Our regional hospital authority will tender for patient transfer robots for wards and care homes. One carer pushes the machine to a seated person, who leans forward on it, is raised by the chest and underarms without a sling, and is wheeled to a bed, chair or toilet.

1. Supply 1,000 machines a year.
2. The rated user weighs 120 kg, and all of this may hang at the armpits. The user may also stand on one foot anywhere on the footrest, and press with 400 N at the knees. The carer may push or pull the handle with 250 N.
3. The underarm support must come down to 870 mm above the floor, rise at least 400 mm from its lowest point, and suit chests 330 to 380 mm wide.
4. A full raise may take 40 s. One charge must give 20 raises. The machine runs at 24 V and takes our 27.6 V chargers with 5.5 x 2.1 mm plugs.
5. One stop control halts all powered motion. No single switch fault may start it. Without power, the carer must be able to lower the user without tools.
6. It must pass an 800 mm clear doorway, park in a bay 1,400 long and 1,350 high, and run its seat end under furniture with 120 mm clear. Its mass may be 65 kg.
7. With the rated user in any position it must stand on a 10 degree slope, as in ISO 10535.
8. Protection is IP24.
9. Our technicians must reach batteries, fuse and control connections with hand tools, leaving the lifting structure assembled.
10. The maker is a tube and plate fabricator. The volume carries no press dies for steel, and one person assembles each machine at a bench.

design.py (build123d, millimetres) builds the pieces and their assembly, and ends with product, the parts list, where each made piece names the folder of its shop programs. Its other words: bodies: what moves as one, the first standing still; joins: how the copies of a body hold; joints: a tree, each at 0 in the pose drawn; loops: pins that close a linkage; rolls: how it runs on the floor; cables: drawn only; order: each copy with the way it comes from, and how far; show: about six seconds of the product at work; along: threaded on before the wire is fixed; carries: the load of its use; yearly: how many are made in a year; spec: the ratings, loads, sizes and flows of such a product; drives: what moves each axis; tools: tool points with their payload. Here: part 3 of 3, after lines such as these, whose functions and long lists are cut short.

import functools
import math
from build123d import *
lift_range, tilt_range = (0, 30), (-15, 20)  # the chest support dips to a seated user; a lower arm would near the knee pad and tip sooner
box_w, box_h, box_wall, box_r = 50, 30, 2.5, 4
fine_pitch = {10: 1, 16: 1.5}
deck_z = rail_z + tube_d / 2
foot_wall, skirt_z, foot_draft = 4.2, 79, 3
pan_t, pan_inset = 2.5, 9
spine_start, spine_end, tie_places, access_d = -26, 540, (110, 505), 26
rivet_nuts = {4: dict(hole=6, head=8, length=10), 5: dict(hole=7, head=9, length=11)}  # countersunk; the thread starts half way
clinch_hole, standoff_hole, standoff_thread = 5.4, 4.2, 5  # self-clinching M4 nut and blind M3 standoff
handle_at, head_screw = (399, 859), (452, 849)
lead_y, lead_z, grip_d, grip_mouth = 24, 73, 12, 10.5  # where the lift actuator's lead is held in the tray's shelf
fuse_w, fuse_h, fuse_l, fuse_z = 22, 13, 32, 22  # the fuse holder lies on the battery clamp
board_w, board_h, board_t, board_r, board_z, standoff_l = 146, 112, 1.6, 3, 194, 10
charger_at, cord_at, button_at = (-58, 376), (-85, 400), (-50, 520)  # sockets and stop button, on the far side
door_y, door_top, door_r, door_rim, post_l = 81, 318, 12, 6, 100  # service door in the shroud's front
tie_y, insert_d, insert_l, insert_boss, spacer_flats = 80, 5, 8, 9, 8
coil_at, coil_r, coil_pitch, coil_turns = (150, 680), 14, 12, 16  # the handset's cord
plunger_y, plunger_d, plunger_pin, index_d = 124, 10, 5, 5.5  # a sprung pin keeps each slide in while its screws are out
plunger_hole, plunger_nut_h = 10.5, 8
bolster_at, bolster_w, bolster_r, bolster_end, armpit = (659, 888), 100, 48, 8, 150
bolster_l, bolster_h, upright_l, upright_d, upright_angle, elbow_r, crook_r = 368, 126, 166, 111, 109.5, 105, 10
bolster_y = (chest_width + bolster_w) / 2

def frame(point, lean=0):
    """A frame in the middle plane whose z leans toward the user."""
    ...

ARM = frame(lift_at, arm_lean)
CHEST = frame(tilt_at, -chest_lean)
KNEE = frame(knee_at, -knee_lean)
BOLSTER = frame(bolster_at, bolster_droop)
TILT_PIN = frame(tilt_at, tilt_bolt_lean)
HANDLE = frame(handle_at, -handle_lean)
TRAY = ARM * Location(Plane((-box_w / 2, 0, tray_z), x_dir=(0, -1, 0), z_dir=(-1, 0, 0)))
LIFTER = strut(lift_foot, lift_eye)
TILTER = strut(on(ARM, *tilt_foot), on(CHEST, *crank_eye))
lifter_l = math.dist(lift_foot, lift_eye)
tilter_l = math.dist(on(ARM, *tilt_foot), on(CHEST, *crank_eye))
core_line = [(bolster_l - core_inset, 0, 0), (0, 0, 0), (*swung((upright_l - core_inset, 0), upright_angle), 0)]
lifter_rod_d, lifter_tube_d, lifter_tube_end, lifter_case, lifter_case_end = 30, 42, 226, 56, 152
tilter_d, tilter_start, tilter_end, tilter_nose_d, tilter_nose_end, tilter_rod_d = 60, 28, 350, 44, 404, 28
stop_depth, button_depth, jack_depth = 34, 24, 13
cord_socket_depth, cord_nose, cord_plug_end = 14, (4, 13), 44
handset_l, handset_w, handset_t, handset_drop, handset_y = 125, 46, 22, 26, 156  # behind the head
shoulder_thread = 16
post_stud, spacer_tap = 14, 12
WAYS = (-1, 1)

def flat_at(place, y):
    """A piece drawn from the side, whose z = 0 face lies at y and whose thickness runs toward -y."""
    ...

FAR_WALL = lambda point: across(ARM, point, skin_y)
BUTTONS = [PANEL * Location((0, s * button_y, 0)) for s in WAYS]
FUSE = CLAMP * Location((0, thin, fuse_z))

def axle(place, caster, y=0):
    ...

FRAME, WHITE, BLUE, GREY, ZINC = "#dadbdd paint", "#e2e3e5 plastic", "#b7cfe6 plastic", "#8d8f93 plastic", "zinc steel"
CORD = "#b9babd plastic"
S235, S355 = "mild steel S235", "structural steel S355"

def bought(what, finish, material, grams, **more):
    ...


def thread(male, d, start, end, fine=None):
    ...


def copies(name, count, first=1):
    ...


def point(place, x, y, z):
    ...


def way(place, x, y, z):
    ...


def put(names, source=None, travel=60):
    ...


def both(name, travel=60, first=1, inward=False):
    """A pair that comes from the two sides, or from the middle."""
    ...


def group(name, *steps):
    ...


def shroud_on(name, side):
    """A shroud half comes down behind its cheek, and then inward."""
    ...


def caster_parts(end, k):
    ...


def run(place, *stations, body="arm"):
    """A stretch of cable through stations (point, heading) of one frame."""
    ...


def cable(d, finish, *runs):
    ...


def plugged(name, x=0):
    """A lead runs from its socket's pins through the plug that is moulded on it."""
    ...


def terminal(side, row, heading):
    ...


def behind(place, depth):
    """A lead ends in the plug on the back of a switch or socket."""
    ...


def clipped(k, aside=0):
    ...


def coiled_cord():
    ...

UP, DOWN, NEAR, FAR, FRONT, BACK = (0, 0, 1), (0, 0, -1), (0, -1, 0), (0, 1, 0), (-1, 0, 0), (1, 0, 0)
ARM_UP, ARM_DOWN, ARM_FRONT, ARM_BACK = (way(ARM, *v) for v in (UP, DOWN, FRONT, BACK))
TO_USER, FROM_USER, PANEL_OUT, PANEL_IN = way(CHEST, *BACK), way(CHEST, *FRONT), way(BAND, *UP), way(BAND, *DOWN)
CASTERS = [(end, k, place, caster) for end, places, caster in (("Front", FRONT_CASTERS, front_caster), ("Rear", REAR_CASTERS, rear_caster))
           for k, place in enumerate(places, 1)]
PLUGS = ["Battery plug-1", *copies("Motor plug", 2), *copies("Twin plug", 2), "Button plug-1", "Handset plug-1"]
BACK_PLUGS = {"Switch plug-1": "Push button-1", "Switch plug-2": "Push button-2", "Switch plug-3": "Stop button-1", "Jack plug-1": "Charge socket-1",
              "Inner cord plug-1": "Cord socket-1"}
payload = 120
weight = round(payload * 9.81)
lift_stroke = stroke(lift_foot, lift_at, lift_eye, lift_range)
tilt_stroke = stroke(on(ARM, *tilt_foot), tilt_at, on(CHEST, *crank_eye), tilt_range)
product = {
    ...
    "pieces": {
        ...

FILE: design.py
        "Stop button": bought("emergency stop switch 16 mm, 40 mm mushroom, latching, twist release, 1 NC, 24 V 3 A, IP65", "red plastic", "PA6", 22,
                              threads=[thread(True, 16, 0, -14, 1)]),
        "Push button": bought("momentary push switch 12 mm, 2 NO, 24 V 1 A, IP65", "stainless steel", "stainless steel 304", 9,
                              threads=[thread(True, 12, 0, -12, 0.75)]),
        "Handset": bought("handset 5 V with two-pole stand and sit keys, three charge lamps, a beeper and a clip, IPX4", WHITE, "ABS", 110),
        "Battery plug": bought("overmoulded keyed plug, Mini-Fit 2-way, 13 A", "black rubber", "TPE", 6),
        "Motor plug": bought("overmoulded keyed plug, Mini-Fit 6-way, 9 A", CORD, "TPE", 9),
        "Twin plug": bought("overmoulded keyed plug, XH 2-way, 3 A", "black rubber", "TPE", 3),
        "Button plug": bought("overmoulded keyed plug, XH 4-way, 3 A", "black rubber", "TPE", 3),
        "Handset plug": bought("overmoulded keyed plug, XH 8-way, 3 A", "black rubber", "TPE", 5),
        "Switch plug": bought("overmoulded keyed push-on plug for a panel switch, 3-way, 3 A", "black rubber", "TPE", 2),
        "Jack plug": bought("overmoulded keyed push-on plug for a charge socket, 2-way, 3 A", "black rubber", "TPE", 1),
        "Inner cord plug": bought("overmoulded keyed push-on plug for an M12 panel socket, 8-way, 2 A", CORD, "TPE", 2),
        "Lead clip": bought("self-adhesive cable clip 7 mm", WHITE, "PA6", 1),
        **{name: bought(f"hexagon spacer M{d} x {length}, male and female", "aluminium", "aluminium 6061-T6", grams,
                        threads=[thread(True, d, 0, -stud), thread(False, d, length, length - spacer_tap)])
           for name, d, length, stud, grams in (("Door post", 5, post_l, post_stud, 15), ("Cover tie", 4, 2 * tie_y, insert_l, 24))},
        "Head post": bought(f"hexagon spacer M4 x {box_h}, male and female", ZINC, S235, 11,
                            threads=[thread(True, 4, 0, -insert_l), thread(False, 4, box_h, box_h - spacer_tap)]),
        "Cord socket": bought("M12 8-way panel socket 30 V 2 A, IP67", "chrome", "brass", 14,
                              threads=[thread(True, 12, 0, -10, 1.5), thread(True, 12, *cord_nose, 1)]),
        "Cord plug": bought("M12 8-way cable plug 30 V 2 A, IP67", CORD, "PA6", 14, threads=[thread(False, 12, cord_nose[0] + 1, cord_nose[1], 1)]),
        # The weld nuts are drawn without their pilots and projections
        "Plunger nut": bought("hexagon weld nut DIN 929 M10x1", FRAME, S235, 10, threads=[thread(False, plunger_d, 0, plunger_nut_h, fine_pitch[plunger_d])]),
        "Lead grip": bought("strain-relief grommet moulded on a 7 mm lead, for a 12 mm keyhole", CORD, "TPE", 2),
        "Standoff": bought("blind self-clinching standoff M3 x 10", ZINC, S235, 1, threads=[thread(False, 3, standoff_l, standoff_l - standoff_thread)]),

        **{name: bought(f"countersunk rivet nut M{d}", ZINC, S235, grams, threads=[thread(False, d, -rivet_nuts[d]["length"] / 2, -rivet_nuts[d]["length"])])
           for name, d, grams in (("Shroud nut", 4, 1.2), ("Tray nut", 5, 1.7))},
        "Box seal": bought("EPDM sealing washer 3 x 6 x 1", "black rubber", "rubber EPDM", 0.1),  # its screw is tightened to squeeze it by a fifth
        "Buffer": bought("rubber buffer 16 x 6 with M6 stud", "black rubber", "rubber", 6, threads=[thread(True, 6, 0, -6)]),
        # Only the ribs of the tube plugs are flexible
        "Rail plug": bought("ribbed plug for tube 32 x 3", GREY, "LDPE", 5, flexible=True),
        "Socket plug": bought("ribbed plug for tube 33.7 x 2.3", GREY, "LDPE", 5, flexible=True),
        "Core plug": bought("ribbed plug for tube 28 x 2", GREY, "LDPE", 4, flexible=True),
        "Lift bush": bought("flanged oil-filled sintered bronze bush 20 x 24 x 20", "bronze", "sintered bronze", 21),
        "Tilt bush": bought("flanged oil-filled sintered bronze bush 16 x 20 x 16", "bronze", "sintered bronze", 14),
        "Eye bush": bought("wrapped bronze bush 12 x 14 x 10, PTFE lined", "bronze", "phosphor bronze", 3),
        "Lift washer": bought("acetal thrust washer 20 x 32 x 1.5", "white plastic", "acetal (POM)", 1),
        "Tilt washer": bought("acetal thrust washer 16 x 26 x 1.5", "white plastic", "acetal (POM)", 1),
        "Lift shim": bought("shim rings DIN 988 20 x 28, chosen as a pack of 0 to 4 mm", "stainless steel", "stainless steel 304", 5),
        "Tilt shim": bought("shim rings DIN 988 16 x 22, chosen as a pack of 0 to 2 mm", "stainless steel", "stainless steel 304", 1.4),
        "Core washer": bought("thick washer DIN 7349 10.5 x 25 x 4, 200 HV", ZINC, "steel C45", 13),
        "Eye bolt": bought("shoulder screw ISO 7379 12 x 30, M10", ZINC, "alloy steel 42CrMo4", 52, threads=[thread(True, 10, -30, -30 - shoulder_thread)]),
        "Crank bolt": bought("clevis pin 12 x 46 with head and clip groove, quenched and tempered", ZINC, "alloy steel 42CrMo4", 49),
        # 18 N m on the two width screws of a slide holds 410 N m of twist; the rated user gives 125 at the armpits, and 184 further back
        "Width screw": bought("button screw ISO 7380 M8 x 16, 10.9, with locking patch DIN 267-28", ZINC, "bolt steel 23MnB4", 9.5,
                              threads=[thread(True, 8, 0, -16)]),
        # Caster stems, buffers, spacers, plungers and other screws without a locknut go in with medium thread-locker, of a kind that spares ABS;
        # the door's and clamp's screws go in dry
        **{name: {"bought": size} for name, size in {
            "Block screw": "ISO10642 M6x20", "Pad screw": "ISO7380 M6x10", "Knee bolt": "ISO4762 M8x45", "Knee nut": "ISO7040 M8",
            "Pin bolt": "ISO4762 M6x40", "Pin nut": "ISO7040 M6", "Handle screw": "ISO4762 M6x20",
            "Door screw": "ISO7380 M5x12", "Clinch nut": "CLINCH M4", "Shroud screw": "ISO4762 M4x16", "Clamp screw": "ISO7380 M4x8",
            "Board screw": "ISO7380 M3x5", "Box screw": "ISO7380 M3x8", "Cover screw": "ISO4762 M4x8", "Band screw": "ISO7380 M4x8",
            "Stop nut": "ISO4035 M16x1", "Button nut": "ISO4035 M12x0.75", "Charge socket": "JACK 5.5x2.1", "Socket nut": "ISO4035 M8x1",
            "Cord nut": "ISO4035 M12x1.5", "Eye washer": "ISO7089 M10", "Eye nut": "ISO7040 M10", "Core screw": "ISO7380 M10x25",
            "Caster screw": "ISO7380 M10x25", "Rod nut": "ISO4035 M16x1.5", "Crank clip": "DIN6799 10",
            "Tie insert": "INSERT M4x8", "Tie screw": "ISO4762 M4x12"}.items()},
    },
    "bodies": {
        "base": ["Shelf-1"],
        "arm": [*copies("Spine", 2), "Lift sleeve-1", *copies("Lift bush", 2), *copies("Tie tube", 2), "Arm lug-1", *copies("Head plate", 2),
                *copies("Tilt boss", 2), "Handle tube-1", *copies("Handle joint", 4), "Handle-1", *copies("Handle screw", 4), *copies("Panel stay", 2),
                "Battery tray-1", *copies("Door post", 4), *copies("Clinch nut", 6), *copies("Standoff", 6), *copies("Battery", 2), "Battery clamp-1",
                *copies("Battery pad", 4), "Lead grip-1", *copies("Tray nut", 4), *copies("Shroud nut", 4),
                *copies("Clamp screw", 2), "Control board-1", *copies("Board screw", 4), "Box gasket-1", "Control box-1",
                *copies("Box seal", 2), *copies("Box screw", 2), *PLUGS, "Foot cap-1", "Near shroud-1", "Far shroud-1", "Near head-1",
                "Far head-1", "Front band-1", *copies("Cover screw", 4), *copies("Shroud screw", 4), *copies("Band screw", 2), "Stop button-1", "Stop nut-1",
                *copies("Push button", 2), *copies("Button nut", 2), "Charge socket-1", "Socket nut-1", "Cord socket-1", "Cord nut-1", "Cord plug-1",
                "Service door-1", *copies("Door screw", 4), *copies("Tie insert", 4), *copies("Cover tie", 4), *copies("Tie screw", 4), *BACK_PLUGS,
                "Battery fuse-1", *copies("Lead clip", 2),
                "Handset-1", *copies("Eye bush", 2, 2), "Tilt pin-1", *copies("Pin bolt", 2, 3), *copies("Pin nut", 2, 3), *copies("Tilt washer", 2),
                *copies("Tilt shim", 2), *copies("Head post", 2)],
        "chest": ["Tilt sleeve-1", *copies("Tilt bush", 2), *copies("Crank plate", 2), "Neck tube-1", "Chest beam-1", *copies("End plate", 2), "Backplate-1",
                  "Near neck-1", "Far neck-1", *copies("Cover screw", 4, 5), "Chest pad-1", *copies("Pad strip", 2, 3), *copies("Pad screw", 4, 5),
                  *copies("Arm core", 2), *copies("Core plug", 4), *copies("Gusset", 2), *copies("Core boss", 4), *copies("Core screw", 4), "Near bolster-1",
                  "Far bolster-1", *copies("Core washer", 4), *copies("Arm slide", 2), *copies("Nut bar", 2), *copies("Width screw", 4),
                  *copies("Plunger nut", 2), *copies("Index plunger", 2), "Crank bolt-1", "Crank clip-1"],
        "lift case": ["Lift actuator-1", "Lift release-1", "Eye bolt-1", "Eye washer-1", "Eye nut-1"],
        "lift rod": ["Lift rod-1", "Eye bolt-2", "Eye washer-2", "Eye nut-2"],
        "tilt case": ["Tilt actuator-1", "Tilt release-1", "Eye bolt-3", "Eye washer-3", "Eye nut-3"],
        "tilt rod": ["Tilt rod-1", "Rod nut-1", "Tilt eye-1", *copies("Eye bush", 2, 4)],
        **{f"{end.lower()} swivel {k}": caster_parts(end, k)[1:2] for end, k, _, _ in CASTERS},
        **{f"{end.lower()} wheel {k}": caster_parts(end, k)[2:] for end, k, _, _ in CASTERS},
    },
    "joins": [
        *[[a.format(k), b.format(k), "weld"] for k in (1, 2) for a, b in (  # MIG, in jigs
            ("Cheek-{}", "Shelf-1"), ("Lift boss-{}", "Cheek-{}"), ("Knee socket-{}", "Cheek-{}"), ("Rail-{}", "Shelf-1"), ("Cross member-{}", "Rail-1"),
            ("Cross member-{}", "Rail-2"), ("Caster ear-{}", "Rail-{}"), ("Foot pan-1", "Rail-{}"), ("Foot pan-1", "Cross member-{}"),
            ("Foot pan-1", "Caster ear-{}"), ("Knee leg-{}", "Knee tray-1"), ("Lift sleeve-1", "Spine-{}"), ("Tie tube-1", "Spine-{}"),
            ("Head plate-{}", "Spine-{}"), ("Tie tube-2", "Head plate-{}"), ("Tilt boss-{}", "Head plate-{}"), ("Handle tube-1", "Head plate-{}"),
            ("Panel stay-{}", "Head plate-{}"), ("Handle joint-{}", "Handle tube-1"), ("Tilt sleeve-1", "Crank plate-{}"),
            ("Crank plate-{}", "Neck tube-1"), ("End plate-{}", "Arm slide-{}"), ("Gusset-{}", "Arm core-{}"), ("Heel bar-1", "Rail-{}"),
            ("Nut bar-{}", "Arm slide-{}"), ("Plunger nut-{}", "Backplate-1"), ("Stop block-1", "Cheek-{}"), ("Crank plate-{}", "Chest beam-1"))],
        *[[a, b, "weld"] for a, b in (
            ("Stop block-1", "Shelf-1"), ("Base lug-1", "Cross member-1"), ("Arm lug-1", "Lift sleeve-1"), ("Arm lug-1", "Tie tube-1"),
            ("Handle joint-3", "Handle-1"), ("Handle joint-4", "Handle-1"), ("Neck tube-1", "Chest beam-1"), ("Backplate-1", "Chest beam-1"),
            ("Foot pan-1", "Heel bar-1"), ("Core boss-1", "Gusset-1"), ("Core boss-2", "Gusset-1"), ("Core boss-3", "Gusset-2"),
            ("Core boss-4", "Gusset-2"))],
        *[[a.format(k), b.format(k), "press"] for k in (1, 2) for a, b in (
            ("Lift bush-{}", "Lift sleeve-1"), ("Tilt bush-{}", "Tilt sleeve-1"), ("Rail plug-{}", "Rail-{}"), ("Socket plug-{}", "Knee socket-{}"))],
        ["Eye bush-1", "Base lug-1", "press"], ["Eye bush-2", "Arm lug-1", "press"], ["Eye bush-3", "Arm lug-1", "press"],
        *[[name, "Tilt eye-1", "press"] for name in copies("Eye bush", 2, 4)],
        *[[name, "Battery tray-1", "press"] for name in copies("Clinch nut", 4) + copies("Standoff", 6)],
        *[[f"Clinch nut-{4 + k}", f"Panel stay-{k}", "press"] for k in (1, 2)],
        *[[name, f"Spine-{k}", "crimp"] for k in (1, 2) for name in (f"Shroud nut-{k}", f"Shroud nut-{k + 2}", *copies("Tray nut", 2, 5 - 2 * k))],
        *[[name, cover, "press"] for cover, first in (("Near shroud-1", 1), ("Near head-1", 3)) for name in copies("Tie insert", 2, first)],  # heat-set
        *[[name, "Spine-2", "glue"] for name in copies("Lead clip", 2)],
        *[[name, "Battery clamp-1", "glue"] for name in (*copies("Battery pad", 2), "Battery fuse-1")],  # all sponge pieces are self-adhesive
        *[[name, "Battery tray-1", "glue"] for name in (*copies("Battery pad", 2, 3), "Box gasket-1")],
        *[["Knee pad-1", name, "overmould"] for name in copies("Pad strip", 2)],
        *[["Chest pad-1", name, "overmould"] for name in copies("Pad strip", 2, 3)],
        *[[name, f"Arm core-{k}", "press"] for k in (1, 2) for name in copies("Core plug", 2, 2 * k - 1)],
        *[[f"{side} bolster-1", name, "overmould"] for k, side in enumerate(("Near", "Far"), 1)
          for name in (f"Arm core-{k}", f"Gusset-{k}", *copies("Core boss", 2, 2 * k - 1), *copies("Core plug", 2, 2 * k - 1))],
        ["Footplate-1", "Foot pan-1", "glue"],
        *[[plug, socket, "press"] for plug, socket in BACK_PLUGS.items()],
        *[[name, "Control box-1", "press"] for name in PLUGS], ["Lead grip-1", "Battery tray-1", "snap"], ["Handset-1", "Handle-1", "snap"],
    ],
    # The actuators' limit switches end both ranges; the horns of arm lug and crank plates stop them, steel on steel, 4 to 5 mm of rod beyond
    "joints": [
        {"name": "lift", "type": "hinge", "on": "base", "moves": "arm", "at": point(ARM, 0, 0, 0), "axis": NEAR, "range": lift_range},
        {"name": "tilt", "type": "hinge", "on": "arm", "moves": "chest", "at": point(CHEST, 0, 0, 0), "axis": NEAR, "range": tilt_range},
        {"name": "lift foot", "type": "hinge", "on": "base", "moves": "lift case", "at": point(LIFTER, 0, 0, 0), "axis": NEAR},
        {"name": "lift stroke", "type": "slide", "on": "lift case", "moves": "lift rod", "at": point(LIFTER, 0, 0, lifter_tube_end), "axis": way(LIFTER, *UP),
         "range": lift_stroke},
        {"name": "tilt foot", "type": "hinge", "on": "arm", "moves": "tilt case", "at": point(TILTER, 0, 0, 0), "axis": NEAR},
        {"name": "tilt stroke", "type": "slide", "on": "tilt case", "moves": "tilt rod", "at": point(TILTER, 0, 0, tilter_nose_end), "axis": way(TILTER, *UP),
         "range": tilt_stroke},
        *[{"name": f"{end.lower()} swivel {k}", "type": "hinge", "on": "base", "moves": f"{end.lower()} swivel {k}", "at": point(place, 0, 0, -10), "axis": UP}
          for end, k, place, _ in CASTERS],
        *[{"name": f"{end.lower()} wheel {k}", "type": "hinge", "on": f"{end.lower()} swivel {k}", "moves": f"{end.lower()} wheel {k}",
           "at": point(axle(place, caster), 0, 0, 0), "axis": FAR} for end, k, place, caster in CASTERS],
    ],
    "loops": [{"between": ["lift rod", "arm"], "at": point(LIFTER, 0, 0, lifter_l), "axis": NEAR},
              {"between": ["tilt rod", "chest"], "at": point(TILTER, 0, 0, tilter_l), "axis": NEAR}],
    # 10000 N on a lever of 109 to 146 mm, and on one of 72 to 76 mm; each is rated on its shortest lever
    # The rated user asks 950 and 460 N m, and 1.5 times his weight 1400 and 680. The brakes are wrap springs, which need no coils
    "drives": [{"joint": "lift", "by": ["Lift actuator-1", "Lift rod-1"], "rated": 1090, "peak": 1090, "speed": 1.8, "brake": True},
               {"joint": "tilt", "by": ["Tilt actuator-1", "Tilt rod-1"], "rated": 710, "peak": 710, "speed": 1.9, "brake": True}],
    # The user leans on chest pad, bolsters, knee pad and footplate; the whole weight is hung between the armpits
    "tools": [{"on": "Chest pad-1", "at": point(BOLSTER, armpit, 0, bolster_h / 2), "payload_kg": payload}],
    "rolls": {"along": BACK, "wheels": [[f"{end.lower()} wheel {k}", f"{end} tyre-{2 * k}"] for end, k, _, _ in CASTERS]},
    "carries": [{"on": ["Near bolster-1", "Far bolster-1"], "newtons": weight}, {"on": ["Chest pad-1"], "newtons": weight}],
    # Rails:   battery, two 12 V blocks, 24 V 13 A at most, through plug J1; the 15 A fuse in their series link guards all leads, and isolates when pulled
    #          charge, 27.6 V 0.8 A from the charge socket, through J7 and diode D1
    #          run, 24 V 0.06 A, through the self-resetting fuse F1 and the stop button; it feeds the coil of relay K1 and regulator U1
    #          motor bus, 24 V 13 A, through K1 (16 A): the stop button drops K1 and so cuts both drives
    #          logic, 5 V 0.03 A from U1, for microcontroller U2, potentiometers, lamps and beeper; asleep with K1 open, all draws under 0.1 mA
    # Lift:    motor 8 A on H-bridge Q11 to Q22 (35 A), potentiometer on U2; plug J2, 7 mm lead of 2 x 1 + 3 x 0.25 mm2
    # Tilt:    motor 5 A on H-bridge Q31 to Q42 (35 A), potentiometer on U2; plug J3, a like lead
    #          the potentiometers give the pose after any stop or emergency release; limit and anti-trap switches lie in the motor cores
    #          U2 reads both currents, and stops at an overload or a flat battery; the anti-trap switches end a descent that meets the user
    #          without power, the red grip on each actuator lowers its axis: first the lift, then the tilt
    # Inputs:  stop button on J4, 4 mm lead; stand and sit buttons on J5, 3 mm leads; handset keys, lamps and beeper on J6, coiled cord
    #          each key has two poles: one signals U2 through a filter, the other closes K1's coil circuit, so no single fault starts a drive
    # Each lead of several cores is one cable, and the battery leads' push-on receptacles are left out
    "cables": [
        cable(3, "red plastic", plugged("battery", -1.6), run(TRAY, ((-63, 136, 62), (-0.4, -1, -0.2))), terminal(-1, 1, NEAR)),
        cable(3, "black rubber", plugged("battery", 1.6), run(TRAY, ((-38, 136, 62), (1, -0.8, -0.1)), ((-14, 131, 54), BACK), ((54, 131, 44), BACK)),
              terminal(1, 1, NEAR)),
        *[cable(3, "blue plastic", run(FUSE, ((s * fuse_w / 2, fuse_h / 2, 5), (s, 0, 0))), terminal(s, -1, (s, -0.2, 0))) for s in WAYS],
        cable(7, CORD, plugged("lift"),
              run(TRAY, ((-lead_y, 123, lead_z), NEAR), ((-lead_y, -10, lead_z), NEAR)),
              run(ARM, ((-98, lead_y, -10), DOWN), ((-70, lead_y, -38), BACK), ((32, lead_y, -38), BACK)),
              run(LIFTER, ((-46, 76, 141), (1, 0, -0.36)), ((0, lifter_case / 2 - 2, 124), NEAR), body="lift case")),
        cable(7, CORD, plugged("tilt"), run(ARM, ((-102, -46, 211), UP), ((-90, -36, 285), (0.4, 0.1, 1)), ((-42, -22, 336), (1, 0.3, 0.3))),
              run(TILTER, ((-tilter_d / 2, 0, 135), BACK), body="tilt case")),
        cable(4, "black rubber", plugged("stop"), run(ARM, ((-92, 41, 296), (0, -0.4, 1)), ((-50, 40, 360), (0.5, 0.1, 1))), clipped(1),
              run(ARM, ((-48, 38, 502), UP)), behind(FAR_WALL(button_at), stop_depth)),
        *[cable(3, "black rubber", plugged("buttons", -1.8 * s), run(ARM, ((-86, 2 * s - 12, 289), (0, 0.4, 1)), ((-44, 12 + 2 * s, 326), (1, 0.5, 0.5))),
                clipped(0, 1.6 * s), run(ARM, ((26, 12 + 8 * s, tie_places[1]), UP)), behind(place, button_depth)) for s, place in zip(WAYS, BUTTONS)],
        cable(4, "black rubber", plugged("charger"), run(ARM, ((-94, 67, 217), UP), ((-84, 67, 298), (0.3, 0, 1)), ((-62, 59, 358), (0.2, -0.1, 1))),
              behind(FAR_WALL(charger_at), jack_depth)),
        cable(4, CORD, plugged("handset"), run(ARM, ((-88, 22, 292), UP), ((-82, 28, 336), (0, 0.3, 1)), ((-85, 52, 386), (0, 0.6, 1))),
              behind(FAR_WALL(cord_at), cord_socket_depth)),
        cable(4, CORD, run(FAR_WALL(cord_at), ((0, 0, cord_plug_end), UP)), run(frame(coil_at), ((-16, handset_y + coil_r, 14), BACK)), coiled_cord(),
              run(frame(handle_at), ((-26, handset_y + 6, -200), BACK), ((0, handset_y, -174), UP), ((0, handset_y, -handset_drop - handset_l), UP))),
    ],
    # Each weldment is coated, and its bores reamed, between these steps; foam that is "put" on its steel is moulded round it
    "order": [
        put("Shelf-1"), put("Stop block-1", UP),
        *[step for k, s in enumerate(WAYS, 1) for step in (
            group(f"cheek {k}", put(f"Cheek-{k}"), put(f"Lift boss-{k}", (0, -s, 0)), put(f"Knee socket-{k}", (0, -s, 0))), put(f"@cheek {k}", UP))],
        group("rails", put("Rail-1"), put(copies("Cross member", 2), FAR), put("Rail-2", FAR), put("Base lug-1", UP), *both("Caster ear"),
              put("Heel bar-1", UP), put("Foot pan-1", UP)),
        put("@rails", DOWN),
        put("Eye bush-1", NEAR), put("Buffer-1", FRONT), put("Buffer-2", BACK), put(copies("Rail plug", 2), BACK, 30),
        put(copies("Socket plug", 2), FRONT, 30),
        put(copies("Caster block", 2), DOWN), put(copies("Block screw", 4), UP), put("Footplate-1", UP, 70),
        *[put(caster_parts(end, k), DOWN) for end, k, _, _ in CASTERS], put(copies("Caster screw", 2), UP),
        group("arm",
              put("Arm lug-1"), put(["Lift sleeve-1", "Tie tube-1"], NEAR, 150),
              *[group(f"head plate {k}", group(f"stay {k}", put(f"Panel stay-{k}"), put(f"Clinch nut-{4 + k}", PANEL_IN, 20)), put(f"Head plate-{k}"),
                      put(f"@stay {k}", (0, s, 0)), put([f"Tilt boss-{k}", f"Spine-{k}"], (0, s, 0))) for k, s in enumerate(WAYS, 1)],
              put("@head plate 1", NEAR, 100), put("Tie tube-2", FAR), put("@head plate 2", FAR, 100), put("Handle tube-1", NEAR, 220),
              *both("Handle joint"), *both("Lift bush"), put(copies("Eye bush", 2, 2), NEAR, 20),
              *both("Shroud nut"), *both("Shroud nut", first=3), put(copies("Tray nut", 4), ARM_FRONT),
              group("tray", put("Battery tray-1"), put(copies("Standoff", 6) + copies("Clinch nut", 2), ARM_BACK, 20),
                    put(copies("Clinch nut", 2, 3), ARM_UP, 20), put("Battery pad-3", NEAR, 20), put("Battery pad-4", FAR, 20)),
              put("@tray", ARM_FRONT), put(copies("Door post", 4), ARM_FRONT), put("Control board-1", ARM_FRONT, 120),
              put(copies("Board screw", 4), ARM_FRONT), put("Box gasket-1", ARM_FRONT, 120), put("Control box-1", ARM_FRONT, 120),
              put(copies("Box seal", 2), ARM_FRONT), put(copies("Box screw", 2), ARM_FRONT),
              put("Lead clip-1", NEAR, 20), put("Lead clip-2", ARM_FRONT, 20)),
        put("@arm", UP, 150), put(copies("Lift washer", 2), UP, 60), put(copies("Lift shim", 2), UP, 60), put("Lift pin-1", NEAR, 300),
        put(copies("Pin bolt", 2), BACK), put(copies("Pin nut", 2), FRONT),
        put(["Lift actuator-1", "Lift rod-1", "Lift release-1"], way(LIFTER, *BACK), 100),
        put(copies("Eye bolt", 2), NEAR), put(copies("Eye washer", 2), FAR), put(copies("Eye nut", 2), FAR), put("Lead grip-1", ARM_FRONT, 40),
        put(["Tilt actuator-1", "Tilt rod-1", "Tilt release-1"], way(TILTER, *UP), 150),
        put("Eye bolt-3", NEAR, 120), put("Eye washer-3", FAR, 90), put("Eye nut-3", FAR, 90),
        group("tilt eye", put("Tilt eye-1"), *both("Eye bush", 20, 4), put("Rod nut-1", way(TILTER, *DOWN), 40)), put("@tilt eye", way(TILTER, *UP), 60),
        group("chest",
              put("Neck tube-1"), *both("Crank plate"), put("Tilt sleeve-1", NEAR, 80), put("Backplate-1", TO_USER), put("Chest beam-1", NEAR, 300),
              put(copies("Plunger nut", 2), FROM_USER), *both("Tilt bush")),
        put("@chest", TO_USER, 140), put(copies("Tilt washer", 2), UP, 60), put(copies("Tilt shim", 2), UP, 60), put("Tilt pin-1", NEAR, 150),
        put(copies("Pin bolt", 2, 3), way(TILT_PIN, *BACK)), put(copies("Pin nut", 2, 3), way(TILT_PIN, *FRONT), 14),
        put("Crank bolt-1", NEAR), put("Crank clip-1", way(CHEST, *DOWN), 20), *both("Head post"),
        *[{"put": [f"{side} neck-1"], "path": [[0, 75 * s, 0], way(CHEST, -10, 0, 0), [0, 80 * s, 0]]} for s, side in zip(WAYS, ("Near", "Far"))],
        *both("Cover screw", first=5), *both("Cover screw", first=7),
        *[step for k, (s, side) in enumerate(zip(WAYS, ("Near", "Far")), 1) for step in (
            group(f"bolster {k}", put(f"Gusset-{k}"), put(copies("Core boss", 2, 2 * k - 1), (0, -s, 0)), put(f"Arm core-{k}", (0, s, 0)),
                  *[put(f"Core plug-{2 * k - 1 + i}", way(flat_at(BOLSTER, 0), *Vector(end).normalized())) for i, end in enumerate(core_line[::2])],
                  put(f"{side} bolster-1", (0, s, 0)),
                  group(f"slide {k}", put(f"Arm slide-{k}"), put(f"End plate-{k}", (0, s, 0)), put(f"Nut bar-{k}", (0, -s, 0))),
                  put(f"@slide {k}", (0, -s, 0)), put(copies("Core washer", 2, 2 * k - 1), (0, -s, 0)), put(copies("Core screw", 2, 2 * k - 1), (0, -s, 0))),
            put(f"@bolster {k}", (0, s, 0), 140), put([f"Index plunger-{k}", *copies("Width screw", 2, 2 * k - 1)], FROM_USER))],
        group("chest pad", put(copies("Pad strip", 2, 3)), put("Chest pad-1", TO_USER)),
        put("@chest pad", TO_USER, 150), put(copies("Pad screw", 4, 5), FROM_USER, 20),
        group("near shroud", put("Near shroud-1"), put(copies("Tie insert", 2), FAR, 120)),
        group("far shroud", put("Far shroud-1"), put(["Charge socket-1", "Cord socket-1", "Stop button-1"], FAR),
              put(["Socket nut-1", "Cord nut-1", "Stop nut-1"], NEAR)),
        shroud_on("@near shroud", -1), put(copies("Cover tie", 2), FAR, 180), shroud_on("@far shroud", 1),
        *both("Shroud screw"), *both("Shroud screw", first=3), put(copies("Tie screw", 2), FAR),
        {"put": ["Foot cap-1"], "path": [way(ARM, 0, 0, -12.5), way(ARM, -190, 0, 0)]}, put(copies("Cover screw", 2), ARM_DOWN, 140),
        group("band", put("Front band-1"), put(copies("Push button", 2), PANEL_OUT), put(copies("Button nut", 2), PANEL_IN)),
        put("@band", PANEL_OUT, 80), put(copies("Band screw", 2), PANEL_OUT),
        # The leads lie in their clips; they are plugged through the open head and the door, and the batteries come last
        put(copies("Switch plug", 2), PANEL_IN, 15), put(["Switch plug-3", "Jack plug-1", "Inner cord plug-1"], NEAR, 15), put(PLUGS[1:], ARM_FRONT, 100),
        group("near head", put("Near head-1"), put(copies("Tie insert", 2, 3), FAR, 120)),
        put("@near head", NEAR, 150), put(copies("Cover tie", 2, 3), FAR, 180), put("Far head-1", FAR, 150),
        *both("Cover screw", first=3), put(copies("Tie screw", 2, 3), FAR),
        *[{"put": [name], "path": [way(ARM, 0, 0, 4), way(ARM, -130, 0, 0)]} for name in copies("Battery", 2)],
        group("clamp", put("Battery clamp-1"), put("Battery pad-1", ARM_DOWN), put("Battery pad-2", ARM_DOWN), put("Battery fuse-1", ARM_UP)),
        {"put": ["@clamp"], "path": [way(ARM, 0, 0, 3), way(ARM, -130, 0, 0)]}, put(copies("Clamp screw", 2), ARM_FRONT, 130),
        put(PLUGS[0], ARM_FRONT, 100), put("Service door-1", ARM_FRONT), put(copies("Door screw", 4), ARM_FRONT),
        group("handle", put("Handle-1"), *both("Handle joint", first=3, inward=True)),
        put("@handle", way(HANDLE, *UP), 200), put(copies("Handle screw", 2), way(HANDLE, *DOWN)), put(copies("Handle screw", 2, 3), way(HANDLE, *UP)),
        put("Handset-1", DOWN, 40), put("Cord plug-1", FAR, 30),
        group("knee pad", put(copies("Pad strip", 2)), put("Knee pad-1", way(KNEE, *BACK))),
        group("knee", put("Knee tray-1"), put(copies("Knee leg", 2), way(KNEE, *FRONT), 80),
              put("@knee pad", way(KNEE, *BACK)), put(copies("Pad screw", 4), way(KNEE, *FRONT))),
        put("@knee", BACK, 140), put(copies("Knee bolt", 2), UP), put(copies("Knee nut", 2), DOWN, 20),
    ],
    "show": [{"move": {"roll": 250, "tilt": tilt_range[0]}, "seconds": 1.1}, {"move": {"tilt": tilt_range[1], "lift": 8}, "seconds": 1.6},
             {"move": {"lift": lift_range[1], "tilt": 5}, "seconds": 1.4}, {"move": {"roll": 0}, "seconds": 1.1},
             {"move": {"lift": 0, "tilt": 0}, "seconds": 1.3}],
    # Stability: the rear casters' direction locks spring in with the wheels aft (x = 936), and stay in when the lift is pushed up to a seat.
    # With 120 kg at the armpits (x = 815) the front wheels then bear 52 kg; they lift with the load behind x = 1220, and not under 1.5 times the load.
    # At pick-up with 120 kg it tips at about 16 degrees even with the locks out, and at over 12 from half the lift on;
    # users are still picked up on a level floor, and wheeled raised
    # The IP class is that of control box, drives and switches: the charge socket is open, and dead behind diode D1
    "spec": {"grams": 59000,
             "size": [1120, None, 1190], "volts": 24, "watts": 312, "ip": 24,
             "loads": [*[{"on": "Footplate-1", "newtons": weight, "way": DOWN, "at": [x, y, deck_z + pan_t + foot_wall]}
                         for x, y in ((610, 0), (400, 165), (738, 80))],  # one foot: between the cross members, at the edge, at the heel
                       {"on": "Near bolster-1", "newtons": weight / 2, "way": DOWN, "at": point(BOLSTER, 250, -bolster_y, bolster_h / 2)},
                       {"on": "Knee pad-1", "newtons": 400, "way": FRONT}, {"on": "Handle-1", "newtons": 250, "way": BACK}]},
}
